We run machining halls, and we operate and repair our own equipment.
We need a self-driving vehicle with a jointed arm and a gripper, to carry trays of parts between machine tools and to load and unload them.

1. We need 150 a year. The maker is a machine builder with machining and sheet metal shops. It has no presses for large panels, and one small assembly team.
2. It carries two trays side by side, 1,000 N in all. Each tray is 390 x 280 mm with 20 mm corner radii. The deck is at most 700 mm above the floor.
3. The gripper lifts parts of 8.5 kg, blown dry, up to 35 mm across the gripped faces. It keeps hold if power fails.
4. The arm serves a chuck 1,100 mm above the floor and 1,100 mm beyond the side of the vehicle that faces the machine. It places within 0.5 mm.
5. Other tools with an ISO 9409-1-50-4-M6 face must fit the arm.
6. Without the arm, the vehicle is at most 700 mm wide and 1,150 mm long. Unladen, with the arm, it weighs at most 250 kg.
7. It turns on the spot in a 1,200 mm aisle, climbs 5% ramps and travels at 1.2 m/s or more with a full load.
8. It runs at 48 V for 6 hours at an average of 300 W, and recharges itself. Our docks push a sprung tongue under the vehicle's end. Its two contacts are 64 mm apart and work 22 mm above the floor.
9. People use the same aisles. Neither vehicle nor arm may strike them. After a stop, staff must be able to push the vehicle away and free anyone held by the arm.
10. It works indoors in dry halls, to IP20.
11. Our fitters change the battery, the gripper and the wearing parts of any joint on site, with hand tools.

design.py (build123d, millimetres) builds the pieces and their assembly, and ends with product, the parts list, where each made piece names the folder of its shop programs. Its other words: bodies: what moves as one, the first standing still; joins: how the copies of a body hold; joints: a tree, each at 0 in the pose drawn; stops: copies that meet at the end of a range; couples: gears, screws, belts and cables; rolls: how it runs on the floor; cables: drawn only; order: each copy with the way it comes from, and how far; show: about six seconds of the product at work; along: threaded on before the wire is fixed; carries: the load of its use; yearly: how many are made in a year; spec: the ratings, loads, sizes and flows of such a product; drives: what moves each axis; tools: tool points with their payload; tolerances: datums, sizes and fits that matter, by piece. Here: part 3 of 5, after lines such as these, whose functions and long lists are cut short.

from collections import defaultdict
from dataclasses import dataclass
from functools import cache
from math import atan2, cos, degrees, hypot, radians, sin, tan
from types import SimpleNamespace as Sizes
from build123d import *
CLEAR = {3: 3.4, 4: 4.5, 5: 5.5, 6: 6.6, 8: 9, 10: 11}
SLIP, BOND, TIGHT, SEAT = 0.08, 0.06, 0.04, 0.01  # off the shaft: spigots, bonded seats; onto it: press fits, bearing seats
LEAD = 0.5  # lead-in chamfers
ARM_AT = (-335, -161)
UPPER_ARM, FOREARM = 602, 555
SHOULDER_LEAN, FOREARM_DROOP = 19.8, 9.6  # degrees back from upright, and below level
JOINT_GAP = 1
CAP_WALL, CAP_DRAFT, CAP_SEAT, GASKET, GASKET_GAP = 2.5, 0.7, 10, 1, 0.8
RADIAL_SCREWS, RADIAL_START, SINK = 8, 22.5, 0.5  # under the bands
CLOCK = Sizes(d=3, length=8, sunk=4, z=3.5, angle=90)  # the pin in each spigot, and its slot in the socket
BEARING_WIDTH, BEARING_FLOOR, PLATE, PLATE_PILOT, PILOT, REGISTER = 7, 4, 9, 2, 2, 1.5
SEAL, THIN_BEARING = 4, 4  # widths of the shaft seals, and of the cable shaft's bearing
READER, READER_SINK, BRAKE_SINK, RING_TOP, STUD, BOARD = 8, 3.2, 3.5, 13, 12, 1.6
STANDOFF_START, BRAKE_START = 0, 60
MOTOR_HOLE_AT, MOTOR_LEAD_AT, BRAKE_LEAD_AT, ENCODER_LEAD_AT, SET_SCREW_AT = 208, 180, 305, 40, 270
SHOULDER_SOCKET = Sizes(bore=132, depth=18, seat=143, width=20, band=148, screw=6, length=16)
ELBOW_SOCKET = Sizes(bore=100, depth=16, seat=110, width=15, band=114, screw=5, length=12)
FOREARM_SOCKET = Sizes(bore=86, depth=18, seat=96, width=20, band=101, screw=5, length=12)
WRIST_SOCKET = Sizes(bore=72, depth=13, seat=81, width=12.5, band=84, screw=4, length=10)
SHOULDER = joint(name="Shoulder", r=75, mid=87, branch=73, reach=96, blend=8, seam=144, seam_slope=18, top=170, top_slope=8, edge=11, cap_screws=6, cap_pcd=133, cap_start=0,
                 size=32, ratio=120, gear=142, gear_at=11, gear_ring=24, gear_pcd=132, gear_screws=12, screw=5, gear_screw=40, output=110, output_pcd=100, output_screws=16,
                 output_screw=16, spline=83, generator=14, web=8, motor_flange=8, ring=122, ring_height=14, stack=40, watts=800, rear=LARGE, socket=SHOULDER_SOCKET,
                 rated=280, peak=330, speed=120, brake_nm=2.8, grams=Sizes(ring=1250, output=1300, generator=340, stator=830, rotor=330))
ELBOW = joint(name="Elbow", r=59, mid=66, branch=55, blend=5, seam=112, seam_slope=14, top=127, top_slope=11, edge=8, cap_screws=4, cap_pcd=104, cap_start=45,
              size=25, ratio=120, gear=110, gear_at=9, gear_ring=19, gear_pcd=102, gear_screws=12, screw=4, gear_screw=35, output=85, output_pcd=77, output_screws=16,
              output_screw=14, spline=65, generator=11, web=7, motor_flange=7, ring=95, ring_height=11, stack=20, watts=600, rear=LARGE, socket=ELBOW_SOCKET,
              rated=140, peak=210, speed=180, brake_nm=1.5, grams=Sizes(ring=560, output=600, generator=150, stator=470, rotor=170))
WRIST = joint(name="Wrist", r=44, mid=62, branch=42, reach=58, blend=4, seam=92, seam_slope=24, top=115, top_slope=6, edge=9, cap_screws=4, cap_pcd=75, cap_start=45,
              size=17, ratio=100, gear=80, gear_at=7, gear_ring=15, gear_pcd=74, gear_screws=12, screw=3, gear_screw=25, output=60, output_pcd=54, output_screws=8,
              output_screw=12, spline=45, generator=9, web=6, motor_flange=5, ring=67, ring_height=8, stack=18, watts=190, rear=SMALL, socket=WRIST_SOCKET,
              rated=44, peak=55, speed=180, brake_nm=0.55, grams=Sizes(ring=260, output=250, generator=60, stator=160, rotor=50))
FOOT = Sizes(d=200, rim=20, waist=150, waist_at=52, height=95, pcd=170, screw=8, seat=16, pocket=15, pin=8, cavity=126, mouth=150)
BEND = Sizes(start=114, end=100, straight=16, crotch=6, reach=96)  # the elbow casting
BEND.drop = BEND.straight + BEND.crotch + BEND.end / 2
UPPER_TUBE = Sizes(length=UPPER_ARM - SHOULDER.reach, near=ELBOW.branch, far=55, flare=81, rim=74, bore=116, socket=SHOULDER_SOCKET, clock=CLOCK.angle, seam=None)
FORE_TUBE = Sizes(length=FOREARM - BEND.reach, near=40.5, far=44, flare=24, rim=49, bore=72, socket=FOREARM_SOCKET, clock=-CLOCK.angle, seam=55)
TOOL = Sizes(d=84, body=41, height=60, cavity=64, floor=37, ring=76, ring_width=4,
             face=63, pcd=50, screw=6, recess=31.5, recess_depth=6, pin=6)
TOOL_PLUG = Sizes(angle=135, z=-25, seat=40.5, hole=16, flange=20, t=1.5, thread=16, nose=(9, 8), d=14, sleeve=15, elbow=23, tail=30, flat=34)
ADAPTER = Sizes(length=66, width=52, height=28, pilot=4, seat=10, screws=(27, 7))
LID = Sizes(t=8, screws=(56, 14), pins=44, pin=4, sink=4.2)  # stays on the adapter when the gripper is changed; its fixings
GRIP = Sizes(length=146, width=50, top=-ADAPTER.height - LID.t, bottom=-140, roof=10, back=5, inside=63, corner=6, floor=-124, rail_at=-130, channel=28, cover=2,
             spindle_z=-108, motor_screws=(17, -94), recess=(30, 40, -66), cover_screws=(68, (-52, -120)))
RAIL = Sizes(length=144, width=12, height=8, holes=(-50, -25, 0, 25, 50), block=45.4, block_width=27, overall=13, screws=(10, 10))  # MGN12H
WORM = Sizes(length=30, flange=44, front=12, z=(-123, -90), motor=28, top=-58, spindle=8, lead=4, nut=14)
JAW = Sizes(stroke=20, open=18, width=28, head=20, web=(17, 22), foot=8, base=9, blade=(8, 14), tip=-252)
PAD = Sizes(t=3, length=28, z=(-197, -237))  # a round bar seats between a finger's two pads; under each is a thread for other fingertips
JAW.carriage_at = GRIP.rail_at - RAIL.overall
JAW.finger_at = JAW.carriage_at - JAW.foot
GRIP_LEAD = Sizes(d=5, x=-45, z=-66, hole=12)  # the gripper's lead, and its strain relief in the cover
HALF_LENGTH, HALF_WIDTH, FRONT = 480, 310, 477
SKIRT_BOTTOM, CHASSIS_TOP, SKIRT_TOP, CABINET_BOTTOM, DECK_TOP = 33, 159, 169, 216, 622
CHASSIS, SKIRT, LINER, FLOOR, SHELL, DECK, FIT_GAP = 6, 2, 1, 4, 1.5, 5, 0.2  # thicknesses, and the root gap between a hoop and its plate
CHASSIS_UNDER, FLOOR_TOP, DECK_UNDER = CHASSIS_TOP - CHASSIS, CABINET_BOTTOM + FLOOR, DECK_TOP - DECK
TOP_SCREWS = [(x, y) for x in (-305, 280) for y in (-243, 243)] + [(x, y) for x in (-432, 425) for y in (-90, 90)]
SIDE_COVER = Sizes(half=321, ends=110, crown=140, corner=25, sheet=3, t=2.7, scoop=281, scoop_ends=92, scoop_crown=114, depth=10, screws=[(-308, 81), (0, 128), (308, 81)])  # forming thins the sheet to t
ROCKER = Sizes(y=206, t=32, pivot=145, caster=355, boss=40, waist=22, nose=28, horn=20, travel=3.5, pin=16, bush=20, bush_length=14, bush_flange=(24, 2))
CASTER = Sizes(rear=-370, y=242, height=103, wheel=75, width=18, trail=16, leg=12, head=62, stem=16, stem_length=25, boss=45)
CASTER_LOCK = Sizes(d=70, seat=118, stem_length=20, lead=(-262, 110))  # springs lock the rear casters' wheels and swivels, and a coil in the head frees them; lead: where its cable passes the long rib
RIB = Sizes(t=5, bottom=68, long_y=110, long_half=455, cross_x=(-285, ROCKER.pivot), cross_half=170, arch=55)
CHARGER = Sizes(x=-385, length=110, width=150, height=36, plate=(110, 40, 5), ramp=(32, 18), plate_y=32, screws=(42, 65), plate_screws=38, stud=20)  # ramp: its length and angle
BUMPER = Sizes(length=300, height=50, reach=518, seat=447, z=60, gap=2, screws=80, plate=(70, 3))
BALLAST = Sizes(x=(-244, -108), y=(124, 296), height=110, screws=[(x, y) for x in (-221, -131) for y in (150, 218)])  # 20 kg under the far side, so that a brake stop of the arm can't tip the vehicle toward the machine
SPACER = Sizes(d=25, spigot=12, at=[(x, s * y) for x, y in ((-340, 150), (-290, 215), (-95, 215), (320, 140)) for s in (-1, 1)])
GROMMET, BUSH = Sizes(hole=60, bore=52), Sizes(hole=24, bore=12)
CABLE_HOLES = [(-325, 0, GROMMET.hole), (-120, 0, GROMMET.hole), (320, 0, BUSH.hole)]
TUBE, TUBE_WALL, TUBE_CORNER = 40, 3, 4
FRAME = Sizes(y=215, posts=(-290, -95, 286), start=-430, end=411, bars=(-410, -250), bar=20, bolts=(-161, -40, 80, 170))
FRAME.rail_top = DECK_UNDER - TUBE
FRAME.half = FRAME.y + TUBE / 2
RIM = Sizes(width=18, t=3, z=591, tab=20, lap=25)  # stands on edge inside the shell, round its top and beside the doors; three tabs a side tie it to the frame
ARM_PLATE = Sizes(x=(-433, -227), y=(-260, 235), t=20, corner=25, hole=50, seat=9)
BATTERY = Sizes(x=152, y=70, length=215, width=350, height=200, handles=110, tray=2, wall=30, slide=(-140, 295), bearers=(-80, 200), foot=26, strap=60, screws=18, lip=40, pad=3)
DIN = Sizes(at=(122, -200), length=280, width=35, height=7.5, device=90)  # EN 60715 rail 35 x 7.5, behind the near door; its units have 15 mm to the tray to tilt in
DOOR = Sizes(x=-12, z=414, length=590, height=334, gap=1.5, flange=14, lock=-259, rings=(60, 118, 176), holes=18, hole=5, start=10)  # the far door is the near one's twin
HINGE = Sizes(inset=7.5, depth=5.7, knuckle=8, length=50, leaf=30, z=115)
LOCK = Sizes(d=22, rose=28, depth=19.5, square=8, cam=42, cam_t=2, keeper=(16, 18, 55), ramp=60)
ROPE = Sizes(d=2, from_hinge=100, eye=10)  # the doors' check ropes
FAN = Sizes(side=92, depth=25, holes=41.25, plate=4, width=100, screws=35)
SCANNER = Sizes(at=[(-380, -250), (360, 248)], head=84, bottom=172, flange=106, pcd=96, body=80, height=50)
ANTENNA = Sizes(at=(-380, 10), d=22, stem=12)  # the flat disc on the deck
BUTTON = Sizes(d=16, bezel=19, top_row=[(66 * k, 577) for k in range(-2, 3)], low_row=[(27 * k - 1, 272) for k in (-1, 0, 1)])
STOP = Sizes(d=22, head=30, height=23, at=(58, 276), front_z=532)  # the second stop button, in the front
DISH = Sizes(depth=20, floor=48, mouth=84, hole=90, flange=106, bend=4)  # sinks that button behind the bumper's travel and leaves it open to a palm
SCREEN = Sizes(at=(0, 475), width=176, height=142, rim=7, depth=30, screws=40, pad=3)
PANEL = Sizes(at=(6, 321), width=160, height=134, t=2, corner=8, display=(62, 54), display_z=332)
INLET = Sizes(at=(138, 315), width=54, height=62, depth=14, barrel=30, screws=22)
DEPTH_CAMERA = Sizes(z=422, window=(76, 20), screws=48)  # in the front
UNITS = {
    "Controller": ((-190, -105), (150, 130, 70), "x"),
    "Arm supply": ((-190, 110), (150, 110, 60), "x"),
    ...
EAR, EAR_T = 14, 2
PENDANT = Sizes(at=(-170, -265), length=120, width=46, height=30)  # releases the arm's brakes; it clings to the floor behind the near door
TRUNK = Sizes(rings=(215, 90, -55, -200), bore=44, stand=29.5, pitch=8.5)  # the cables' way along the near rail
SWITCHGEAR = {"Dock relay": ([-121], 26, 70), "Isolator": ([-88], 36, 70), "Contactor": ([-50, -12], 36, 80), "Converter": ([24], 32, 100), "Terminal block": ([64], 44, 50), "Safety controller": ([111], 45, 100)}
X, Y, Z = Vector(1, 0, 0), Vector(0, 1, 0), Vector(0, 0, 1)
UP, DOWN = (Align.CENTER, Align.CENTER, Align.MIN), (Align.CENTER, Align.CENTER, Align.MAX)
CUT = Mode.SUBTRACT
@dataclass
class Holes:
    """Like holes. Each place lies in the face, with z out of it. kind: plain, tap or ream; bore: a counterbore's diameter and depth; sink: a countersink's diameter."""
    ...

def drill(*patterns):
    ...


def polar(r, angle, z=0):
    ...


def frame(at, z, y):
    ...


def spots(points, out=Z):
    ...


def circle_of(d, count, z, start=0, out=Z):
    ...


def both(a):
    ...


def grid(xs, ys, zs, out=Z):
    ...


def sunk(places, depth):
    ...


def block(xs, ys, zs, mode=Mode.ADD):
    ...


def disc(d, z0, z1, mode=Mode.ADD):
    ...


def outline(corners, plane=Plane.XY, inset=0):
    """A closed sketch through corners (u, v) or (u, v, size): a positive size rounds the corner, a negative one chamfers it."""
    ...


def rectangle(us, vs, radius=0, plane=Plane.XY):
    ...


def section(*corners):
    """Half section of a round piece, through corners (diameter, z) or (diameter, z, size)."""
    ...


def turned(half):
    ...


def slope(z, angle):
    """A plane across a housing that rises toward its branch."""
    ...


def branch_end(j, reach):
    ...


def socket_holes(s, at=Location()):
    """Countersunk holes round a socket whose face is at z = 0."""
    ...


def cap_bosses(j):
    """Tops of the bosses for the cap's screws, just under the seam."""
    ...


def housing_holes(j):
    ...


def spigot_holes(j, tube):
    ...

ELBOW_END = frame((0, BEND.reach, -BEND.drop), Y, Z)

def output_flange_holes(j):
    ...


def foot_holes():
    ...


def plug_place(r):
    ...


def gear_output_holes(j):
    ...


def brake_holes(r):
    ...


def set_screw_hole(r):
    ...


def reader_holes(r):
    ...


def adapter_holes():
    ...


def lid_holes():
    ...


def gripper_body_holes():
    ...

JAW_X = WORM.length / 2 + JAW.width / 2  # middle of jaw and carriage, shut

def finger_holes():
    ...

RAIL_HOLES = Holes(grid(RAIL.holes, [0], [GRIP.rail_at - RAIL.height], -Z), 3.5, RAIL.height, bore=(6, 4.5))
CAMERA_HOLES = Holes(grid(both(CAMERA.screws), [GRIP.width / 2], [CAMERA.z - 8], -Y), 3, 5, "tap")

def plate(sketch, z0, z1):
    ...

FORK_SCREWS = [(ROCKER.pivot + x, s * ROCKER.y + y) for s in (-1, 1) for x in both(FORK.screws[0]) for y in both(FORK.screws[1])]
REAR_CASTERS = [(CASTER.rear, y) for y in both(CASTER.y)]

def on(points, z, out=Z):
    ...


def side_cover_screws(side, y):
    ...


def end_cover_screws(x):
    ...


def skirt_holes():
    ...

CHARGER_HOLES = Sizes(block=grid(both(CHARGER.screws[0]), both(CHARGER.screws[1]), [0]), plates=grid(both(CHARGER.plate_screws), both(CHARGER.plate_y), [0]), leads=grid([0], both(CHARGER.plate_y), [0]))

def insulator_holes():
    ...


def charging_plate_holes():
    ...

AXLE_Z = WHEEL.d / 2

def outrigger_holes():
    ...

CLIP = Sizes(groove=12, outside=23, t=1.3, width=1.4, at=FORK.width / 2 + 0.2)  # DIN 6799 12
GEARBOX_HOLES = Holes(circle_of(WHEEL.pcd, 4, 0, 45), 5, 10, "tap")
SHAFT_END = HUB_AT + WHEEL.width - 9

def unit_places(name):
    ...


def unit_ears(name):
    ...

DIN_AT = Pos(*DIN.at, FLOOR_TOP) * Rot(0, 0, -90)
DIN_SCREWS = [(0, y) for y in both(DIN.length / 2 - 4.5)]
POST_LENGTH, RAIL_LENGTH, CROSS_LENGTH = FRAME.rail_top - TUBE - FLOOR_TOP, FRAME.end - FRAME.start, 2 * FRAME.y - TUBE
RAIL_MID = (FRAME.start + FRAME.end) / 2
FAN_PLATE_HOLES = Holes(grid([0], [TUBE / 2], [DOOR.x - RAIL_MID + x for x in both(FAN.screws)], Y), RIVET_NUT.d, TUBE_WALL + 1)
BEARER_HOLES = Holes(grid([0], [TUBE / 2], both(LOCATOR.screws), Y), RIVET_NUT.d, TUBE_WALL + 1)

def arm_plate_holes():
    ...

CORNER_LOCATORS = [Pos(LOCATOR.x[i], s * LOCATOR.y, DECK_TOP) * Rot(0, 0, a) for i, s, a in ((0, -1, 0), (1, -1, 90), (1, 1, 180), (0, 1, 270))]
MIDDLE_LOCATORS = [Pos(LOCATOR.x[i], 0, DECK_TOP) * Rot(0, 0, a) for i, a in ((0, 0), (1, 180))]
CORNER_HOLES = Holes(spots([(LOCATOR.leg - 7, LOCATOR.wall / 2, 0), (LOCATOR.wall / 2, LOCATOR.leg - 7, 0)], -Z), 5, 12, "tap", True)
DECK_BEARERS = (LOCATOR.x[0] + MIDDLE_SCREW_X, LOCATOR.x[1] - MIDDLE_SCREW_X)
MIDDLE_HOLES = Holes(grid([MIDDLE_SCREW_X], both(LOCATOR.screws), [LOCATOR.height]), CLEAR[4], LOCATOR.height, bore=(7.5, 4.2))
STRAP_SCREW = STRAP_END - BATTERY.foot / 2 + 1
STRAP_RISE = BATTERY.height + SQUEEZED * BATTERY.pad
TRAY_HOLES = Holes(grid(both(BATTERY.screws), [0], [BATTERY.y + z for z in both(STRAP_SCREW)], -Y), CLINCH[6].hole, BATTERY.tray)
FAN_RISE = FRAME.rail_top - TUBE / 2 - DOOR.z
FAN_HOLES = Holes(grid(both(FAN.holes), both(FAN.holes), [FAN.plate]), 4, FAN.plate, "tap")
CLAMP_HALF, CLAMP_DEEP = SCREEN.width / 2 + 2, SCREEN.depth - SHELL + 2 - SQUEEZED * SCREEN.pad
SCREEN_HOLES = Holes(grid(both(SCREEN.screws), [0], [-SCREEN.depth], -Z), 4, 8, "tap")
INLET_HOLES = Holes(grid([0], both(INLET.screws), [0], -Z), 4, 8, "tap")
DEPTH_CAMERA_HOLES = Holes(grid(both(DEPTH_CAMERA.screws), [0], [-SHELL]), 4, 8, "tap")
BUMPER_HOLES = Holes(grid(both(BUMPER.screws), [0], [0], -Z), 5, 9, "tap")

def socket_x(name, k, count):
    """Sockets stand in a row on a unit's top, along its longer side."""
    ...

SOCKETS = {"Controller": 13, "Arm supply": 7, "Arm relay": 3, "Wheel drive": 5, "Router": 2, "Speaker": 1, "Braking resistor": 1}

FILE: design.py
def floor_unit(name):
    _, (length, width, height), axis = UNITS[name]
    with BuildPart() as piece:
        plate(rectangle(both(length / 2), both(width / 2), 3), 0, height)
        block(both(length / 2 + (EAR if axis == "x" else -4)), both(width / 2 + (EAR if axis == "y" else -4)), (0, EAR_T))
        with Locations(*[socket_x(name, k, SOCKETS[name]) for k in range(SOCKETS[name])]):
            Box(10, 10, 6, align=DOWN)
        drill(Holes(on(unit_ears(name), EAR_T), CLEAR[4], EAR_T))
    return piece.part


def make_brake_pendant():
    p = PENDANT
    with BuildPart() as piece:
        plate(rectangle(both(p.length / 2), both(p.width / 2), 10), 0, p.height)
        fillet(piece.faces().sort_by(Axis.Z)[-1].edges(), 4)
        for x, high in zip(both(p.length / 4), (5, 12)):  # the button and the selector
            with Locations((x, 0, p.height)):
                disc(22, 0, high)
    return piece.part


def make_din_rail():
    w, h = DIN.width / 2, DIN.height
    half = [(13.5, 0), (13.5, h - 1), (w, h - 1), (w, h), (12.5, h), (12.5, 1)]
    with BuildPart() as piece:
        extrude(outline(half + [(-x, z) for x, z in half[::-1]], Plane.XZ), DIN.length / 2, both=True)
        drill(Holes(on(DIN_SCREWS, 1), CLEAR[4], 1))
    return piece.part


def switchgear(name):
    """A unit that clips on the rail, with one raised block for the terminals on its top."""
    _, width, height = SWITCHGEAR[name]
    w, h = DIN.width / 2, DIN.height
    half = [(w - 0.6, h - 2.5), (DIN.device / 2, h - 2.5), (DIN.device / 2, height, -4), (0, height)]
    with BuildPart() as piece:
        extrude(outline([(w + 0.1, h), (w + 0.1, h - 1), (w - 0.6, h - 1), *half[:-1], *[(-x, *rest) for x, *rest in half[-2::-1]], (0.6 - w, h - 1), (-w - 0.1, h - 1), (-w - 0.1, h)], Plane.XZ), width / 2, both=True)
        block(both(DIN.device / 2 - 6), both(width / 2 - 3), (height, height + 4))
    return piece.part


def make_battery():
    b = BATTERY
    with BuildPart() as piece:
        block(both(b.length / 2), both(b.width / 2), (0, b.height))
        fillet(piece.edges(), 5)
        for y in both(b.handles):
            block(both(55), (y - 8, y + 8), (b.height, b.height + 26))
            block(both(43), (y - 8, y + 8), (b.height, b.height + 18), CUT)
        block((0, 95), (45, 85), (b.height, b.height + 10))
    return piece.part


def make_hinge_leaf():
    """The fixed half: z along the pin, x toward the shell, y inward."""
    h, skin = HINGE, SHELL - HINGE.depth
    with BuildPart() as piece:
        plate(outline([(-2.5, 0), (2.5, 0), (2.5, 10.5), (12, 10.5), (12, skin), (h.leaf, skin), (h.leaf, skin + 3), (15, skin + 3), (15, 13.5), (-2.5, 13.5)]), -h.length / 2, h.length / 2)
        disc(h.knuckle, -h.length / 2, h.length / 2)
        block((-5, 9), (-5, 14), both(h.length / 4 + 0.1), CUT)
        disc(4, -h.length, h.length, CUT)
    return piece.part


def make_hinge_pin():
    end = HINGE.length / 2
    return turned(section((0, -end), (4 + TIGHT / 2, -end, -LEAD), (4 + TIGHT / 2, end), (7, end), (7, end + 2, -LEAD), (0, end + 2)))


def make_hinge_wing():
    h, skin = HINGE, SHELL - HINGE.depth
    with BuildPart() as piece:
        block((-26, 0), (skin, skin + 3), both(h.length / 4))
        disc(h.knuckle, -h.length / 4, h.length / 4)
        disc(4.1, -h.length, h.length, CUT)
    return piece.part


def make_rope_eye():
    with BuildPart() as piece:
        extrude(outline([(-8, 0), (8, 0), (8, ROPE.eye + 8, 7.5), (-8, ROPE.eye + 8, 7.5)], Plane.XZ), 2, both=True)
        drill(Holes(spots([(0, 2, ROPE.eye)], Y), 7, 4))
    return piece.part


def make_lock_housing():
    k = LOCK
    return turned(section((14.1, 0.3 - k.depth), (k.d, 0.3 - k.depth), (k.d, 0), (k.rose, 0), (k.rose, 5, -2), (17.1, 5), (17.1, -2.05), (14.1, -2.05)))


def make_lock_barrel():
    k = LOCK
    with BuildPart() as piece:
        revolve(section((0, -k.depth), (14, -k.depth), (14, -2), (17, -2), (17, 4.5, -0.5), (12, 4.5), (12, 0), (6, 0), (6, 3.5), (0, 3.5)), Axis.Z)
        block(both(k.square / 2), both(k.square / 2), (0.2 - k.depth - k.cam_t, -k.depth))
        drill(Holes(spots([(0, 0, 0.2 - k.depth - k.cam_t)], -Z), 5, 10, "tap"))
    return piece.part


# ================================================================ layout: each copy's place and body, in the order of assembly
places, members, catalogue = defaultdict(list), defaultdict(list), {}
order, joins, joints, couples, drives, stops = [], [], [], [], [], []


def xyz(v):
    return [round(c, 4) + 0 for c in Vector(v)]


def point(at, *p):
    return (at * Pos(*p)).position


def way(at, v=Z):
    return point(at, *v) - at.position


def copies(name, body, *ats):
    names = [f"{name}-{len(places[name]) + k + 1}" for k in range(len(ats))]
    places[name] += ats
    members[body] += names
    return names


def put(steps, names, comes=None, travel=0, **words):
    steps.append({"put": names, **({"from": xyz(comes), "travel": travel} if comes else {}), **words})
    return names


def through_top(start):
    """The moves that lead from a point in the cabinet out through its open top, between the bearers."""
    return [Z * (400 - start.Z), Y * -start.Y, X * (BATTERY.x - start.X), Z * 320]


def past_door(start):
    return [Y * ((HALF_WIDTH - 45) * (1 if start.Y > 0 else -1) - start.Y), Z * 400]


def from_foot(start):
    return [(Vector(start.X, start.Y) - Vector(ARM_AT)) * 1.5]


def fit(steps, name, body, at, comes=None, travel=0, to=None, by=None, then=None, **words):
    """Puts one copy in, and joins it to one or more that are there. then: the rest of its way, outward."""
    if then:
        comes, words["path"] = None, [xyz(move) for move in (comes * travel, *then(at.position + comes * travel)) if move.length > 0.1]
    copy, = put(steps, copies(name, body, at), comes, travel, **words)
    joins.extend([copy, other, by] for other in ([to] if isinstance(to, str) else to or []))
    return copy


def fit_unit(steps, parts, comes, travel):
    return put(steps, [copies(*part)[0] for part in parts], comes, travel)


def group(name, steps):
    order.append({"group": name, "steps": steps})
    return ["@" + name]


def fasten(steps, standard, d, length, body, ats, travel=0, **words):
    name = {"ISO4762": "Cap screw", "ISO7380": "Button screw", "ISO10642": "Countersunk screw"}[standard] + f" M{d}x{length} with nylon lock patch"
    catalogue[name] = {"bought": f"{standard} M{d}x{length}", "finish": "stainless steel" if standard != "ISO4762" else "blackened steel"}
    ways, travel = defaultdict(list), travel or length + 8
    for at in ats:
        if words:
            fit(steps, name, body, at, way(at), travel, **words)
        else:
            ways[tuple(xyz(way(at)))] += copies(name, body, at)
    for comes, names in ways.items():
        put(steps, names, comes, travel)


def moved(at, ats, depth=0):
    return [at * p for p in sunk(ats, depth)]


def hinge(name, base, body, at, axis, **words):
    joints.append({"name": name, "type": "hinge", "on": base, "moves": body, "at": xyz(at), "axis": xyz(axis), **words})


def nutted(steps, name, nut, at, t, then=None):
    fit(steps, name, V, at, way(at), 50)
    fit(steps, nut, V, at * Pos(0, 0, -t - 4), -way(at), 70 if then else 40, then=then)


# ---------------------------------------------------------------- chassis, welded in a jig
# Skirt and cabinet shell go over their plates with the seam still open; each is drawn tight and tacked, and its seam is welded last.
V, HERE = "vehicle", Location()
steps = []
skirt = fit(steps, "Skirt", V, HERE)
for at in sunk(skirt_holes().places, SKIRT):
    fit(steps, "Skirt nut", V, at * Rot(180, 0, 0), -way(at), 10, skirt, "press")  # the sheet flows into the nut's undercut
skirt_group = group("skirt", steps)
steps = []
chassis_plate = fit(steps, "Chassis plate", V, HERE)
long_ribs = [fit(steps, "Long rib", V, frame((0, y + RIB.t / 2, 0), -Y, Z), -Z, 90, chassis_plate, "weld") for y in both(RIB.long_y)]
for x in RIB.cross_x:
    fit(steps, "Cross rib", V, frame((x - RIB.t / 2, 0, 0), X, Z), -Z, 100, [chassis_plate, *long_ribs], "weld")
for x, y in REAR_CASTERS:
    fit(steps, "Caster boss", V, frame((x, y, CHASSIS_UNDER), -Z, Y), -Z, 20, chassis_plate, "weld")
bridge = Pos(CHARGER.x, 0, RIB.bottom - RIB.t)
fit(steps, "Charge bridge", V, bridge, -Z, 20, long_ribs, "weld")
bumper = frame((BUMPER.seat, 0, BUMPER.z), X, Z)
fit(steps, "Bumper plate", V, bumper, -Z, 60, long_ribs, "weld")
put(steps, skirt_group, -Z, 200)
joins.append([skirt, chassis_plate, "weld"])
chassis = group("chassis", steps)

# ---------------------------------------------------------------- cabinet, welded
steps = []
TRAY_AT = frame((BATTERY.x, 0, FLOOR_TOP + TUBE), Y, Z)
tray = fit(steps, "Battery tray", V, TRAY_AT)
for at in moved(TRAY_AT, TRAY_HOLES.places):
    fit(steps, "Tray nut", V, at, -Z, 10, tray, "press")  # the sheet flows into the nut's undercut
tray_group = group("tray", steps)
steps = []
floor = fit(steps, "Cabinet floor", V, HERE)
for x, y in SPACER.at:
    fit(steps, "Spacer post", V, frame((x, y, CABINET_BOTTOM), -Z, Y), -Z, 20, floor, "weld")
bearers = [fit(steps, "Battery bearer", V, frame((BATTERY.x, y, FLOOR_TOP + TUBE / 2), X, Z), Z, 20, floor, "weld") for y in BATTERY.bearers]
put(steps, tray_group, Z, 20)
joins.extend([tray, bearer, "weld"] for bearer in bearers)
fit(steps, "Gap wall", V, Pos(0, 0, SKIRT_TOP + 1), -Z, 20, floor, "weld")
fit(steps, "Gap wall", V, Pos(0, 0, CABINET_BOTTOM) * Rot(180, 0, 0), -Z, 20, floor, "weld")
rails, rail_z = [], FRAME.rail_top - TUBE / 2
for s in (-1, 1):
    posts = [fit(steps, "Frame post", V, Pos(x, s * FRAME.y, FLOOR_TOP + POST_LENGTH / 2), Z, 20, floor, "weld") for x in FRAME.posts]
    rails.append(fit(steps, "Frame rail", V, frame((RAIL_MID, s * FRAME.y, rail_z), X, Y * s), Z, 20, posts, "weld"))
fit(steps, "Cross tube", V, frame((FRAME.posts[0], 0, rail_z), Y, -Z), Z, 60, rails, "weld")
arm_bars = [fit(steps, "Arm bar", V, Pos(x, 0, FRAME.rail_top), Z, 20, rails, "weld") for x in FRAME.bars]
deck_bearers = [fit(steps, "Deck bearer", V, frame((x, 0, DECK_UNDER - TUBE / 2), Y, Z), Z, 20, rails, "weld") for x in DECK_BEARERS]
# Rim, jambs and dish are stitch-welded to the shell from inside.
rims = {s: fit(steps, "Shell rim", V, frame((0, 0, RIM.z + RIM.t / 2), Z * s, Y * s), Z, 40, [arm_bars[0], *deck_bearers], "weld") for s in (-1, 1)}
shell = fit(steps, "Cabinet shell", V, HERE, Z, 420, [floor, *rims.values()], "weld")
DISH_AT = frame((FRONT - DISH.depth, 0, STOP.front_z), X, Z)
fit(steps, "Stop dish", V, DISH_AT, -X, 20, shell, "weld", through_top)
KEEPER_Y = HALF_WIDTH - SHELL - LOCK.keeper[1] / 2
keepers = [fit(steps, "Door keeper", V, frame((DOOR.x - DOOR.length / 2, s * KEEPER_Y, DOOR.z), Z, Y * s), Y * -s, 20, shell, "weld") for s in (-1, 1)]
HINGE_PINS = {s: Vector(DOOR.x + DOOR.length / 2 - HINGE.inset, s * (HALF_WIDTH - HINGE.depth), DOOR.z) for s in (-1, 1)}
HINGES = {s: [frame(pin + Z * z, Z * -s, Y * -s) for z in both(HINGE.z)] for s, pin in HINGE_PINS.items()}
leaves = {s: [fit(steps, "Hinge leaf", V, at, Y * -s, 20, shell, "weld") for at in ats] for s, ats in HINGES.items()}
for s, keeper in zip((-1, 1), keepers):
    for x, held in ((DOOR.x - (DOOR.length + LOCK.keeper[0] + RIM.t) / 2, [keeper]), (HINGE_PINS[s].X + HINGE.leaf + RIM.t / 2, leaves[s])):
        fit(steps, "Door jamb", V, frame((x, s * (HALF_WIDTH - SHELL - RIM.width / 2), FLOOR_TOP), X * s, Z), Y * -s, 20, [shell, floor, rims[s], *held], "weld", past_door)
ROPE_AT = {s: Vector(HINGE_PINS[s].X - ROPE.from_hinge, s * FRAME.half, rail_z) for s in (-1, 1)}
for s, rail in zip((-1, 1), rails):
    fit(steps, "Rope eye", V, frame(ROPE_AT[s], Y * s, Z), Y * s, 90, rail, "weld")
for name, holes in (("Frame rail", FAN_PLATE_HOLES), ("Deck bearer", BEARER_HOLES)):
    for k, host in enumerate(places[name], 1):
        for at in moved(host, holes.places):
            fit(steps, "Rivet nut", V, at, way(at), 90, f"{name}-{k}", "crimp")
cabinet = group("cabinet", steps)

# ---------------------------------------------------------------- wheel drives and front casters on their rockers
SIDES = {"right": -1, "left": 1}
rocker_groups, motor_at, caster_wheels = {}, {}, []


def fit_caster(steps, kind, body, x, y):
    name, at = f"caster {len(caster_wheels) + 1}", Pos(x, y, 0) * Rot(0, 0, 180)
    fork, wheels, axle = f"{name} fork", f"{name} wheels", point(at, -CASTER.trail, 0, CASTER.wheel / 2)
    caster_wheels.append([f"{name} roll", fit_unit(steps, [(f"{kind} stem", body, at), (f"{kind} fork", fork, at), (f"{kind} wheels", wheels, frame(axle, Y, Z))], -Z, 130)[2]])
    hinge(f"{name} swivel", body, fork, at.position, Z)
    hinge(f"{name} roll", fork, wheels, axle, Y)


for side, s in SIDES.items():
    steps, arm, wheel = [], f"{side} rocker", f"{side} wheel"
    axle, pivot = Vector(0, s * ROCKER.y, AXLE_Z), frame((ROCKER.pivot, s * ROCKER.y, AXLE_Z), Y * s, Z)
    hinge(f"{side} suspension", V, arm, pivot.position, -Y, range=[-ROCKER.travel, ROCKER.travel], holds_by="load")
    rocker = fit(steps, "Rocker", arm, frame(axle, -Y, Z))
    for k in (-1, 1):
        fit(steps, "Pivot bush", arm, frame(pivot.position + Y * (k * ROCKER.t / 2), Y * k, Z), Y * k, 20, rocker, "press")
    at = motor_at[side] = frame(axle - Y * (s * ROCKER.t / 2), Y * s, Z)
    motor = fit_unit(steps, [("Wheel motor", arm, at), ("Wheel shaft", wheel, at)], Y * -s, 90)
    fasten(steps, "ISO4762", 5, 40, arm, moved(at, GEARBOX_HOLES.places, -ROCKER.t))
    fit(steps, "Wheel key", wheel, at, Z, 10, motor[1], "press")  # a P9 keyway, drawn at its nominal size
    fit(steps, "Drive wheel", wheel, at, Y * s, 50)
    fit(steps, "Wheel washer", wheel, at * Pos(0, 0, SHAFT_END + 0.5), Y * s, 20)
    fasten(steps, "ISO4762", 6, 16, wheel, [at * Pos(0, 0, SHAFT_END + 2.5)])
    fit(steps, "Pivot fork", V, Pos(pivot.position), Z, 60)
    fit(steps, "Pivot pin", V, pivot, Y * -s, 80)
    for k in (-1, 1):
        fit(steps, "Pivot clip", V, frame(pivot.position + Y * (k * (CLIP.at + 0.05)), Y * k, Z * k), -way(frame((0, 0, 0), Y * k, Z * k), X), 20)
    at = frame((ROCKER.caster, s * (ROCKER.y + ROCKER.t / 2), CASTER.height), Z, Y * s)
    fit(steps, "Caster outrigger", arm, at, Y * s, 20)
    fasten(steps, "ISO4762", 8, 50, arm, moved(at, outrigger_holes().screws.places, -ROCKER.t))
    fit_caster(steps, "Caster", arm, ROCKER.caster, s * CASTER.y)
    rocker_groups[side] = group(f"{side} drive", steps)
    hinge(wheel, arm, wheel, axle, Y)
    stops += [{"joint": f"{side} suspension", "at": angle, "between": [rocker, chassis_plate]} for angle in both(ROCKER.travel)]
    drives.append({"joint": wheel, "by": motor, "rated": 17, "peak": 40, "speed": 1140, "brake": True})

# ---------------------------------------------------------------- doors
DOORS = {side: frame((DOOR.x, s * HALF_WIDTH, DOOR.z), X, Y * -s) for side, s in SIDES.items()}
DOOR_OPEN = round(2 * degrees(atan2(HINGE.inset, HINGE.depth)), 1)
door_groups = {}
for side, s in SIDES.items():
    steps, body = [], f"{side} door"
    door = fit(steps, "Door", body, DOORS[side])
    for at in HINGES[s]:
        fit(steps, "Hinge wing", body, at, Y * -s, 20, door, "weld")
    fit(steps, "Rope eye", body, frame((ROPE_AT[s].X, s * (HALF_WIDTH - SHELL), rail_z), Y * -s, Z), Y * -s, 20, door, "weld")
    door_groups[side] = group(body, steps), door

# ---------------------------------------------------------------- arm
UPWARD, FORWARD = Vector(-sin(radians(SHOULDER_LEAN)), 0, cos(radians(SHOULDER_LEAN))), Vector(cos(radians(FOREARM_DROOP)), 0, -sin(radians(FOREARM_DROOP)))
FOOT_AT = Pos(*ARM_AT, DECK_TOP)


def beyond(at, j, reach):
    """The point one joint gap past the end of a housing's branch."""
    return point(at, 0, reach + JOINT_GAP, j.mid)


J1 = frame(point(FOOT_AT, 0, 0, FOOT.height + JOINT_GAP), Z, Y)
J2 = frame(beyond(J1, SHOULDER, SHOULDER.reach), Y, UPWARD)

J3 = frame(point(J2, 0, UPPER_ARM, SHOULDER.mid - ELBOW.mid), Y, -UPWARD)
ELBOW_AT = frame(point(J3, 0, 0, -JOINT_GAP), Y, FORWARD)
J4 = frame(point(ELBOW_AT, 0, FOREARM, WRIST.mid - BEND.drop), -Y, -FORWARD)
WRIST_STEP = JOINT_GAP + WRIST.reach
J5 = frame(point(J4, 0, 0, -WRIST_STEP) + X * WRIST.mid, -X, -Y)
J6 = frame(point(J5, 0, 0, -WRIST_STEP) - Z * WRIST.mid, Z, -X)
TOOL_AT = frame(point(J6, 0, 0, -JOINT_GAP), Z, X)
HAND = TOOL_AT * Pos(0, 0, -TOOL.height)

# name, sizes, housing and its place, the housing's body, the output's body and place, range from the pose as drawn
AXES = [
    ("base", SHOULDER, "Shoulder housing", J1, "shoulder", V, frame(point(J1, 0, 0, -JOINT_GAP), Z, Y), [-360, 360]),
    ("shoulder", SHOULDER, "Shoulder housing", J2, "upper arm", "shoulder", J1 * branch_end(SHOULDER, SHOULDER.reach), [-360, 360]),
    ("elbow", ELBOW, "Upper arm", J3, "upper arm", "forearm", ELBOW_AT, [-279, 41]),
    ("wrist 1", WRIST, "Forearm", J4, "forearm", "wrist", J5 * branch_end(WRIST, WRIST.reach), [-360, 360]),
    ("wrist 2", WRIST, "Wrist housing", J5, "wrist", "head", J6 * branch_end(WRIST, WRIST.reach), [-360, 360]),
    ("wrist 3", WRIST, "Wrist housing", J6, "head", "hand", TOOL_AT, [-360, 360]),
]
TUBES = {"Upper arm": UPPER_TUBE, "Forearm": FORE_TUBE}


def clock(steps, at, body, spigot):
    fit(steps, "Clocking pin", body, at * Pos(0, 0, -CLOCK.sunk), way(at), 10, spigot, "press")  # m6 in H7, drawn at the nominal size


def build_joint(name, j, casting, at, body, out_body, out, limits):
    """Builds one joint aside, from its motor outward and without its cap, and gives its group. Both faces of the gear get a bead of flange sealant."""
    r, size, rear, spin, axis = j.rear, j.name, j.rear.name, f"{name} rotor", way(at)
    level = lambda z, base=at: base * Pos(0, 0, z)
    gear_at = level(JOINT_GAP, out)

    steps = []
    shaft = fit(steps, f"{size} motor shaft", spin, at)
    rotor_copy = fit(steps, f"{size} rotor", spin, at, axis, 60, shaft, "glue")
    # Each bearing is pressed up to its shoulder by a sleeve on the inner ring, with the shaft's other end on the anvil.
    for z, comes in ((j.floor - BEARING_WIDTH, -axis), (j.plate_at, axis)):
        _, inner = fit_unit(steps, [(f"{rear} bearing outer ring", body, level(z)), (f"{rear} bearing inner ring", spin, level(z))], comes, 70)
        joins.append([inner, shaft, "press"])
    shaft_group = group(f"{name} shaft", steps)

    steps = []
    barrel = fit(steps, f"{size} motor housing", body, at)
    stator_copy = fit(steps, f"{size} stator", body, at, axis, 60, barrel, "glue")
    fit(steps, f"{rear} motor seal", body, level(j.seal_at), axis, 80, barrel, "press")
    put(steps, shaft_group, axis, 110)  # a mandrel in the shaft's bore guides it through stator and seal, and the front outer ring slides into its seat
    fit(steps, f"{rear} shim ring", body, level(j.plate_at + BEARING_WIDTH), axis, 40)
    end_plate = fit(steps, f"{rear} bearing plate", body, level(j.plate_at), axis, 40)
    fit(steps, f"{rear} lead sleeve", body, level(j.plate_at) * Pos(polar(r.lead_r, MOTOR_HOLE_AT)), axis, 35, end_plate, "press")
    put(steps, copies(f"{rear} standoff", body, *moved(at, circle_of(r.standoff_pcd, 3, j.brake_at, STANDOFF_START))), axis, 20)
    _, hub = fit_unit(steps, [(f"{size} brake", body, level(j.brake_at)), (f"{size} brake disc", spin, level(j.brake_at))], axis, 35)
    joins.append([hub, shaft, "press"])
    fasten(steps, "ISO4762", 3, r.brake_screw, body, moved(level(j.brake_at), brake_holes(r).screws.places, BRAKE_SINK))
    fit(steps, f"{rear} motor encoder ring", spin, level(j.reader_at), axis, 15, shaft, "glue")
    motor_group = group(f"{name} motor", steps)

    steps = []
    flange = fit(steps, "Foot", out_body, FOOT_AT) if out_body == V else fit(steps, f"{size} output flange", out_body, out)
    hollow = fit(steps, f"{size} cable shaft", out_body, gear_at, axis, 20, flange, "glue")
    if out_body != V:
        clock(steps, out * output_flange_holes(j).pin.places[0], out_body, flange)
    output_group = group(f"{name} output", steps)

    steps = []
    shell = fit(steps, casting, body, at)
    if casting in TUBES:
        clock(steps, at * spigot_holes(j, TUBES[casting]).pin.places[0], body, shell)
    put(steps, motor_group, -axis, 140)
    spline, output, generator = fit_unit(steps, [(f"{size} gear flexspline", body, at), (f"{size} gear output", out_body, gear_at), (f"{size} wave generator", spin, at)], -axis, 50)
    joins.append([generator, shaft, "press"])
    fasten(steps, "ISO4762", j.screw, j.gear_screw, body, moved(at, housing_holes(j).gear.places, j.gear_at - j.shoulder))
    fit(steps, f"{rear} cable shaft seal", spin, level(3), -axis, 15, generator, "press")
    fit(steps, f"{size} seal", body, at, -axis, 15, shell, "press")
    put(steps, output_group, -axis, 140)
    fasten(steps, "ISO4762", j.screw, j.output_screw, out_body, moved(gear_at, gear_output_holes(j).places, -j.web))
    reader = fit(steps, f"{rear} encoder reader", body, level(j.reader_at), axis, 60)
    fasten(steps, "ISO4762", 3, 10, body, moved(level(j.reader_at), reader_holes(r).places, READER_SINK))
    thin = level(j.reader_at + READER - THIN_BEARING)
    outer, _ = fit_unit(steps, [(f"{rear} cable bearing outer ring", body, thin), (f"{rear} cable bearing inner ring", out_body, thin)], axis, 60)
    joins.append([outer, reader, "press"])
    fit(steps, f"{rear} output encoder ring", out_body, level(j.reader_at), axis, 60)
    grub, = moved(level(j.reader_at), set_screw_hole(r).places, 0.5 + SEAT / 2)
    fit(steps, "Set screw", out_body, grub, way(grub), 8, then=lambda start: [axis * 60])
    fit(steps, f"{rear} drive board", body, level(j.board_at), axis, 60)
    fasten(steps, "ISO4762", 3, 6, body, moved(at, circle_of(r.standoff_pcd, 3, j.board_at + BOARD, STANDOFF_START)))

    inner_body, outer_body = (out_body, body) if j is SHOULDER else (body, out_body)
    hinge(name, inner_body, outer_body, at.position, axis, range=limits)
    hinge(spin, body, spin, at.position, axis)
    couples.append({"follows": spin, "drive": name, "ratio": -j.ratio if j is SHOULDER else j.ratio, "between": [generator, spline if j is SHOULDER else output], "unit": True})
    drives.append({"joint": name, "by": [stator_copy, rotor_copy], "rated": j.rated, "peak": j.peak, "speed": j.speed, "brake": True})
    return group(f"{name} joint", steps), shell


(base_joint, base_housing), (shoulder_joint, shoulder_housing), (elbow_joint, _), (forearm_joint, _), (wrist_joint, wrist_housing), (head_joint, head_housing) = [build_joint(*axis) for axis in AXES]

# ---------------------------------------------------------------- gripper
JAWS = {"near jaw": HAND, "far jaw": HAND * Rot(0, 0, 180)}
SPINDLE_AT = HAND * frame((0, 0, GRIP.spindle_z), X, Z)
nuts, jaw_groups = {}, {}
for (body, at), s in zip(JAWS.items(), (1, -1)):
    steps = []
    jaw = fit(steps, "Jaw", body, HAND * Pos(s * (JAW_X + JAW.open), 0, 0))
    nuts[body] = fit(steps, "Spindle nut", body, SPINDLE_AT * Pos(0, 0, s * (JAW_X + JAW.open)), way(at, X), 20, jaw, "press")
    jaw_groups[body] = group(body, steps)
steps = []
gripper_motor = fit_unit(steps, [("Gripper motor", "hand", HAND), ("Gripper spindle", "spindle", SPINDLE_AT)], None, 0)
for body, at in JAWS.items():
    put(steps, jaw_groups[body], way(at, X), 25)
gripper_drive = group("gripper drive", steps)
steps = []
cover = fit(steps, "Gripper cover", "hand", HAND * frame((0, GRIP.width / 2, 0), -Y, Z))
fit(steps, "Strain relief", "hand", HAND * frame((GRIP_LEAD.x, GRIP.width / 2, GRIP_LEAD.z), Y, Z), way(HAND, Y), 15, cover, "press")
fit(steps, "Wrist camera", "hand", HAND, way(HAND, Y), 10)
fasten(steps, "ISO7380", 3, 6, "hand", moved(HAND, CAMERA_HOLES.places, -GRIP.cover))
gripper_cover = group("gripper cover", steps)
steps = []
gripper_body = fit(steps, "Gripper body", "hand", HAND)
for at in moved(HAND, gripper_body_holes().pins.places, 6):
    fit(steps, "Lid pin", "hand", at, Z, 15, gripper_body, "press")  # m6 in H7, drawn at the nominal size
guide = fit_unit(steps, [("Guide rail", "hand", HAND)] + [("Guide carriage", body, at * Pos(JAW_X + JAW.open, 0, 0)) for body, at in JAWS.items()], -Z, 20)
for at, x in zip(moved(HAND, RAIL_HOLES.places, 4.5), RAIL.holes):
    carriage, shift = guide[1 if x > 0 else 2], (5 if abs(x) < JAW_X + JAW.open else -24) * (1 if x > 0 else -1)
    fasten(steps, "ISO4762", 3, 8, "hand", [at], 30, **({"aside": {carriage: xyz(way(HAND, X) * shift)}} if x else {}))
put(steps, gripper_drive, way(HAND, Y), 60)
fasten(steps, "ISO10642", 4, 12, "hand", moved(HAND, gripper_body_holes().motor.places))
pads = []
for (body, at), jaw in zip(JAWS.items(), ("Jaw-1", "Jaw-2")):
    aside, opened = [], at * Pos(JAW.open, 0, 0)
    finger = fit(aside, "Finger", body, opened)
    pads += [fit(aside, "Finger pad", body, opened * frame((0, 0, z), X, Z), -way(at, X), 10, finger, "glue") for z in PAD.z]
    put(steps, group(f"{body} finger", aside), -Z, 15)
    fasten(steps, "ISO4762", 3, 20, body, moved(opened, finger_holes().carriage.places))
    joints.append({"name": body, "type": "slide", "on": "hand", "moves": body, "at": xyz(opened.position), "axis": xyz(way(at, X)), "range": [-JAW.open, JAW.stroke - JAW.open]})
    couples.append({"follows": body, "drive": "grip", "ratio": WORM.lead / 360, "between": [nuts[body], gripper_motor[1]], "unit": True})
    stops += [{"joint": body, "at": -JAW.open, "between": [jaw, gripper_motor[0]]}, {"joint": body, "at": JAW.stroke - JAW.open, "between": [jaw, gripper_body]}]
put(steps, gripper_cover, way(HAND, Y), 15)
fasten(steps, "ISO7380", 3, 8, "hand", moved(HAND, gripper_body_holes().cover.places, -GRIP.cover))
gripper = group("gripper", steps)
hinge("grip", "hand", "spindle", SPINDLE_AT.position, way(SPINDLE_AT), range=[-JAW.open * 360 / WORM.lead, (JAW.stroke - JAW.open) * 360 / WORM.lead])
# The driver limits the grip to 140 N: 190 N of friction on the pads, and 18 N m on carriages that bear 36. There is no brake: the self-locking worm holds the grip
drives.append({"joint": "grip", "by": gripper_motor, "rated": 0.45, "peak": 0.45, "speed": 2250, "brake": True})
steps = []
tool_flange = fit(steps, "Tool flange", "hand", TOOL_AT)
TOOL_SOCKET_AT, TOOL_FUSE_AT = TOOL_AT * plug_place(TOOL_PLUG.seat), TOOL_AT * Rot(0, 0, TOOL_PLUG.angle) * Pos(0, 0, -TOOL.floor)
tool_socket = fit(steps, "Tool socket", "hand", TOOL_SOCKET_AT, way(TOOL_SOCKET_AT), 25)
fit(steps, "Socket nut", "hand", TOOL_AT * plug_place(TOOL.cavity / 2 - 4), -way(TOOL_SOCKET_AT), 15, then=lambda start: [Z * 45])
fit(steps, "Tool fuse", "hand", TOOL_FUSE_AT, Z, 45, tool_flange, "glue")
tool_group = group("tool flange", steps)
steps = []
deck = fit(steps, "Deck", V, HERE)
for at in CORNER_LOCATORS:
    fit(steps, "Corner locator", V, at, Z, 10)
fasten(steps, "ISO4762", 5, 14, V, [p for at in CORNER_LOCATORS for p in moved(at, CORNER_HOLES.places, -DECK)])
nutted(steps, "Antenna", "Antenna nut", Pos(*ANTENNA.at, DECK_TOP), DECK)
deck_group = group("deck", steps)

# ---------------------------------------------------------------- final assembly: under the chassis
steps = order
put(steps, chassis)
for side, s in SIDES.items():
    put(steps, rocker_groups[side], -Z, 170)
    fasten(steps, "ISO4762", 6, 16, V, on([p for p in FORK_SCREWS if p[1] * s > 0], CHASSIS_TOP))
for x, y in REAR_CASTERS:
    fit_caster(steps, "Locking caster", V, x, y)
for s, rib in zip((-1, 1), long_ribs):
    fit(steps, "Cable bush", V, frame((CASTER_LOCK.lead[0], s * (RIB.long_y + RIB.t / 2), CASTER_LOCK.lead[1]), Y * s, Z), Y * s, 20, rib, "press", lambda start: [Z * -120])
fit(steps, "Ballast", V, HERE, -Z, 150)
fasten(steps, "ISO4762", 10, 20, V, on(BALLAST.screws, CHASSIS_TOP))
for at in moved(bridge, CHARGER_HOLES.leads, -RIB.t):
    fit(steps, "Cable bush", V, at, Z, 10, "Charge bridge-1", "press", lambda start: [X * 100, Z * -120])  # grommets snap in by their lips
insulator = bridge * Pos(0, 0, -CHARGER.height)
fit(steps, "Charge insulator", V, insulator, -Z, 30)
fasten(steps, "ISO4762", 5, 35, V, moved(insulator, insulator_holes()[0].places, 6))
PLATES = [insulator * Pos(0, y, -CHARGER.plate[2]) for y in both(CHARGER.plate_y)]
for k, at in enumerate(PLATES, 1):
    aside = []
    lying = frame(at.position, -Y, Z)
    fit(aside, "Charging plate", V, lying)
    fit(aside, "Contact stud", V, at * Pos(0, 0, CHARGER.plate[2]), Z, 10)
    put(steps, group(f"contact {k}", aside), -Z, 35)
    fasten(steps, "ISO10642", 5, 16, V, moved(lying, charging_plate_holes()[0].places, 0.2))
fit(steps, "Bumper", V, bumper, X, 50)
fasten(steps, "ISO7380", 5, 10, V, moved(bumper, BUMPER_HOLES.places, -BUMPER.plate[1]))
for s in (-1, 1):
    fit(steps, "Side cover", V, frame((0, s * (HALF_WIDTH + SIDE_COVER.t), 0), Y * -s, Z), Y * s, 20)
    fasten(steps, "ISO7380", 4, 8, V, side_cover_screws(s, HALF_WIDTH + SIDE_COVER.t))
fit(steps, "End cover", V, frame((-HALF_LENGTH, 0, 0), -X, Z), -X, 10)
fasten(steps, "ISO7380", 4, 8, V, end_cover_screws(-HALF_LENGTH - SHELL))
GROMMETS = {GROMMET.hole: "Cable grommet", BUSH.hole: "Cable bush"}
for x, y, d in CABLE_HOLES:
    fit(steps, GROMMETS[d], V, Pos(x, y, CHASSIS_TOP), Z, 70, chassis_plate, "press")
fit(steps, "Skirt top", V, HERE, Z, 70)
fit(steps, "Gap liner", V, HERE, Z, 60)
fasten(steps, "ISO4762", 4, 16, V, on(TOP_SCREWS, SKIRT_TOP))

# ---------------------------------------------------------------- the cabinet and what it holds
put(steps, cabinet, Z, 60)
fasten(steps, "ISO4762", 10, 20, V, on(SPACER.at, CHASSIS_UNDER, -Z), 130)
for x, y, d in CABLE_HOLES:
    fit(steps, GROMMETS[d], V, Pos(x, y, FLOOR_TOP), Z, 30, floor, "press", through_top)
for at, turn in zip(SCANNER.at, (0, 180)):
    at = Pos(*at, FLOOR_TOP) * Rot(0, 0, turn)
    fit(steps, "Laser scanner", V, at, Z, 60, then=through_top)
    fasten(steps, "ISO4762", 4, 8, V, moved(at, circle_of(SCANNER.pcd, 3, 4, 45)), then=through_top)
for name in UNITS:
    for at in unit_places(name):
        way_in = past_door if abs(at.position.Y) > FRAME.y else through_top
        fit(steps, name, V, at, Z, 30, then=way_in)
        fasten(steps, "ISO7380", 4, 6, V, moved(at, on(unit_ears(name), EAR_T)), 110, then=way_in)
fit(steps, "Brake pendant", V, Pos(*PENDANT.at, FLOOR_TOP), Z, 40, floor, "magnet", lambda start: [Y * -90])
din_rail = fit(steps, "DIN rail", V, DIN_AT, Z, 30, then=through_top)
fasten(steps, "ISO7380", 4, 6, V, moved(DIN_AT, on(DIN_SCREWS, 1)), then=through_top)
for name, (ys, _, _) in SWITCHGEAR.items():
    for y in ys:
        fit(steps, name, V, DIN_AT * Pos(0, y, 0), Z, 30, din_rail, "snap", through_top)
FANS = [frame((DOOR.x, s * FRAME.half, DOOR.z), Y * s, Z) for s in (-1, 1)]
for at in FANS:
    fit(steps, "Fan plate", V, at, way(at), 20)
    fasten(steps, "ISO7380", 4, 16, V, moved(at, grid(both(FAN.screws), [FAN_RISE], [FAN.plate])))
    fit(steps, "Fan", V, at * Pos(0, 0, FAN.plate), way(at), 20)
    fasten(steps, "ISO7380", 4, 30, V, moved(at, FAN_HOLES.places, -FAN.depth))


def panel(at, proud=0):
    return frame((-HALF_LENGTH - proud, *at), -X, Z)


control_panel = fit(steps, "Control panel", V, HERE, -X, 10, shell, "glue")  # on transfer tape; the nuts of its four buttons clamp it too
for at in BUTTON.top_row:
    nutted(steps, "Push button", "Button nut", panel(at), SHELL)
for at in BUTTON.low_row:
    nutted(steps, "Push button", "Button nut", panel(at, PANEL.t), SHELL + PANEL.t)
STOPS = [panel(STOP.at, PANEL.t), DISH_AT]
for at, t in zip(STOPS, (SHELL + PANEL.t, SHELL)):
    nutted(steps, "Emergency stop button", "Stop button nut", at, t, through_top)
display = panel((PANEL.at[0], PANEL.display_z), PANEL.t)
fit(steps, "Battery display", V, display, -X, 25, control_panel, "glue")
fit(steps, "Touch screen", V, panel(SCREEN.at), -X, 40)
for x in both(CLAMP_HALF - 1):
    fit(steps, "Clamp pad", V, panel(SCREEN.at) * Pos(x, 0, -SHELL - SCREEN.pad), X, 60, shell, "glue", through_top)
fit(steps, "Screen clamp", V, panel(SCREEN.at) * frame((0, 0, -SCREEN.depth - 2), -Y, Z), X, 60, then=through_top)
fasten(steps, "ISO7380", 4, 8, V, moved(panel(SCREEN.at), SCREEN_HOLES.places, -2), 40, then=through_top)
fit(steps, "Charging socket", V, panel(INLET.at), -X, 40)
fasten(steps, "ISO7380", 4, 8, V, moved(panel(INLET.at), INLET_HOLES.places, -SHELL), 70, then=through_top)
depth_camera = frame((FRONT, 0, DEPTH_CAMERA.z), X, Z)
fit(steps, "Obstacle camera", V, depth_camera, -X, 20, then=through_top)
fasten(steps, "ISO7380", 4, 8, V, moved(depth_camera, DEPTH_CAMERA_HOLES.places, -SHELL))
for x, across in [(x, Z) for x in TRUNK.rings] + [(ARM_AT[0], X)]:
    fit(steps, "Cable ring", V, frame((x, TUBE - FRAME.half, rail_z), Y, across), Y, 10, rails[0], "glue", lambda start: [Z * 120])
for (x, y, _), holder in zip(CABLE_HOLES, ("Cable grommet-3", "Cable grommet-4")):  # the two in the cabinet floor
    fit(steps, "Cable insert", V, Pos(x, y, FLOOR_TOP), Z, 30, holder, "press", through_top)

# The battery slides in through the far door; to change it, only the strap at that door comes off.
BATTERY_AT = Pos(BATTERY.x, BATTERY.y, FLOOR_TOP + TUBE + BATTERY.tray)
fit(steps, "Battery", V, BATTERY_AT, Y, 430)
for side, s in SIDES.items():
    aside = []
    strap = fit(aside, "Battery strap", V, frame(BATTERY_AT.position, X * -s, Z))
    fit(aside, "Battery pad", V, BATTERY_AT * Rot(0, 0, -90 * s) * Pos(0, 0, STRAP_RISE - BATTERY.pad), Y * -s, 50, strap, "glue")
    put(steps, group(f"{side} strap", aside), path=[xyz(Z * 10), xyz(Y * 130)] if s > 0 else [xyz(Z * 370)])
fasten(steps, "ISO4762", 6, 10, V, moved(BATTERY_AT, grid(both(BATTERY.screws), both(STRAP_SCREW), [BATTERY.tray])), 370)

for (side, s), keeper in zip(SIDES.items(), keepers):
    door_group, door = door_groups[side]
    body, lock = f"{side} door", f"{side} lock"
    put(steps, door_group, Y * s, 40)
    for at, leaf, k in zip(HINGES[s], leaves[s], (1, -1)):
        fit(steps, "Hinge pin", V, frame(at.position, Z * k, Y), Z * k, HINGE.length + 5, leaf, "press", past_door)
    at = frame(point(DOORS[side], 0, 0, DOOR.lock), Y * s, Z * s)
    pair = fit_unit(steps, [("Lock housing", body, at), ("Lock barrel", lock, at)], Y * s, 30)
    fit(steps, "Lock nut", body, at * Pos(0, 0, -SHELL - 4), Y * -s, 25, then=past_door)
    fit(steps, "Lock cam", lock, at * Pos(0, 0, -LOCK.depth - LOCK.cam_t), Y * -s, 10, then=past_door)
    fasten(steps, "ISO7380", 5, 8, lock, [at * frame((0, 0, -LOCK.depth - LOCK.cam_t), -Z, Y)], 12, then=past_door)
    hinge(body, V, body, HINGE_PINS[s], Z * -s, range=[0, DOOR_OPEN], after={lock: 90}, holds_by="hand")
    hinge(lock, body, lock, at.position, Y * s, range=[0, 90], holds_by=pair)
    stops += [{"joint": body, "at": 0, "between": [door, keeper]}, {"joint": body, "at": DOOR_OPEN, "between": [door, shell]}]

fit(steps, "Arm plate", V, HERE, Z, 30)
fasten(steps, "ISO4762", 10, 20, V, sunk(arm_plate_holes().bolts.places, ARM_PLATE.t - ARM_PLATE.seat))
for at in sunk(arm_plate_holes().pins.places, 12):
    fit(steps, "Foot pin", V, at, Z, 20, "Arm plate-1", "press")  # m6 in H7, drawn at the nominal size
put(steps, deck_group, Z, 30)
for at in MIDDLE_LOCATORS:
    fit(steps, "Middle locator", V, at, Z, 10)
fasten(steps, "ISO4762", 4, 30, V, [p for at in MIDDLE_LOCATORS for p in moved(at, MIDDLE_HOLES.places, MIDDLE_HOLES.bore[1])])


# ---------------------------------------------------------------- the arm, from the foot outward
def lock_socket(s, at, body, band_name, host):
    fasten(steps, "ISO10642", s.screw, s.length, body, sunk(socket_holes(s, at).places, SINK))
    fit(steps, band_name, body, at, to=host, by="press", in_place="opened")  # stretched over the link; its own tension holds it


put(steps, base_joint, Z, 30)
fasten(steps, "ISO4762", FOOT.screw, 35, V, moved(FOOT_AT, foot_holes().deck.places, FOOT.waist_at - FOOT.seat), 65, then=from_foot)
put(steps, shoulder_joint, Y, 30)
lock_socket(SHOULDER_SOCKET, J1 * branch_end(SHOULDER, SHOULDER.reach), "shoulder", "Shoulder band", base_housing)
put(steps, elbow_joint, UPWARD, 30)
lock_socket(SHOULDER_SOCKET, J2 * branch_end(SHOULDER, SHOULDER.reach), "upper arm", "Upper arm ring", shoulder_housing)
elbow = fit(steps, "Elbow", "forearm", ELBOW_AT, -Y, 30)
lock_socket(ELBOW_SOCKET, ELBOW_AT, "forearm", "Elbow band", elbow)
put(steps, forearm_joint, FORWARD, 30)
lock_socket(FOREARM_SOCKET, ELBOW_AT * ELBOW_END, "forearm", "Forearm ring", elbow)
put(steps, wrist_joint, Y, 25)
lock_socket(WRIST_SOCKET, J5 * branch_end(WRIST, WRIST.reach), "wrist", "Wrist band", wrist_housing)
put(steps, head_joint, X, 25)
lock_socket(WRIST_SOCKET, J6 * branch_end(WRIST, WRIST.reach), "head", "Wrist band", head_housing)
put(steps, tool_group, -Z, 25)
lock_socket(WRIST_SOCKET, TOOL_AT, "hand", "Wrist band", tool_flange)
fit(steps, "Tool ring", "hand", TOOL_AT * Pos(0, 0, -TOOL.body - TOOL.ring_width), -Z, 70, tool_flange, "press")  # stretched on

# Each length of the harness is threaded as its link goes on, and plugged to the boards where they sit; only then do the caps close the joints.
for _, j, _, at, body, *_ in AXES:
    fit(steps, f"{j.name} cap gasket", body, at * slope(j.seam, j.seam_slope).location * Pos(0, 0, (GASKET_GAP - GASKET) / 2), way(at), 40)
    fit(steps, f"{j.name} cap", body, at, way(at), 60)
    fasten(steps, "ISO4762", 3, 20, body, moved(at, spots(cap_bosses(j)), -CAP_SEAT), 70)

aside = []
adapter = fit(aside, "Adapter", "hand", HAND)
fit(aside, "Tool pin", "hand", HAND * Pos(TOOL.pcd / 2, 0, -7), Z, 15, adapter, "glue")  # h8, so that it slips into the flange, which stays bare for other tools
put(steps, group("adapter", aside), -Z, 50)
fasten(steps, "ISO4762", TOOL.screw, 20, "hand", moved(HAND, adapter_holes().flange.places, ADAPTER.height - ADAPTER.seat), 50)
fit(steps, "Gripper lid", "hand", HAND, -Z, 20)
fasten(steps, "ISO10642", 4, 16, "hand", moved(HAND, lid_holes().adapter.places, 0.2))
# The gripper is changed whole, by four screws and the plug at the end of its own lead.
put(steps, gripper, -Z, 15)
fasten(steps, "ISO4762", 4, 12, "hand", moved(HAND, lid_holes().body.places, LID.sink))
fit(steps, "Tool plug", "hand", TOOL_SOCKET_AT, way(TOOL_SOCKET_AT), 15, tool_socket, "snap")
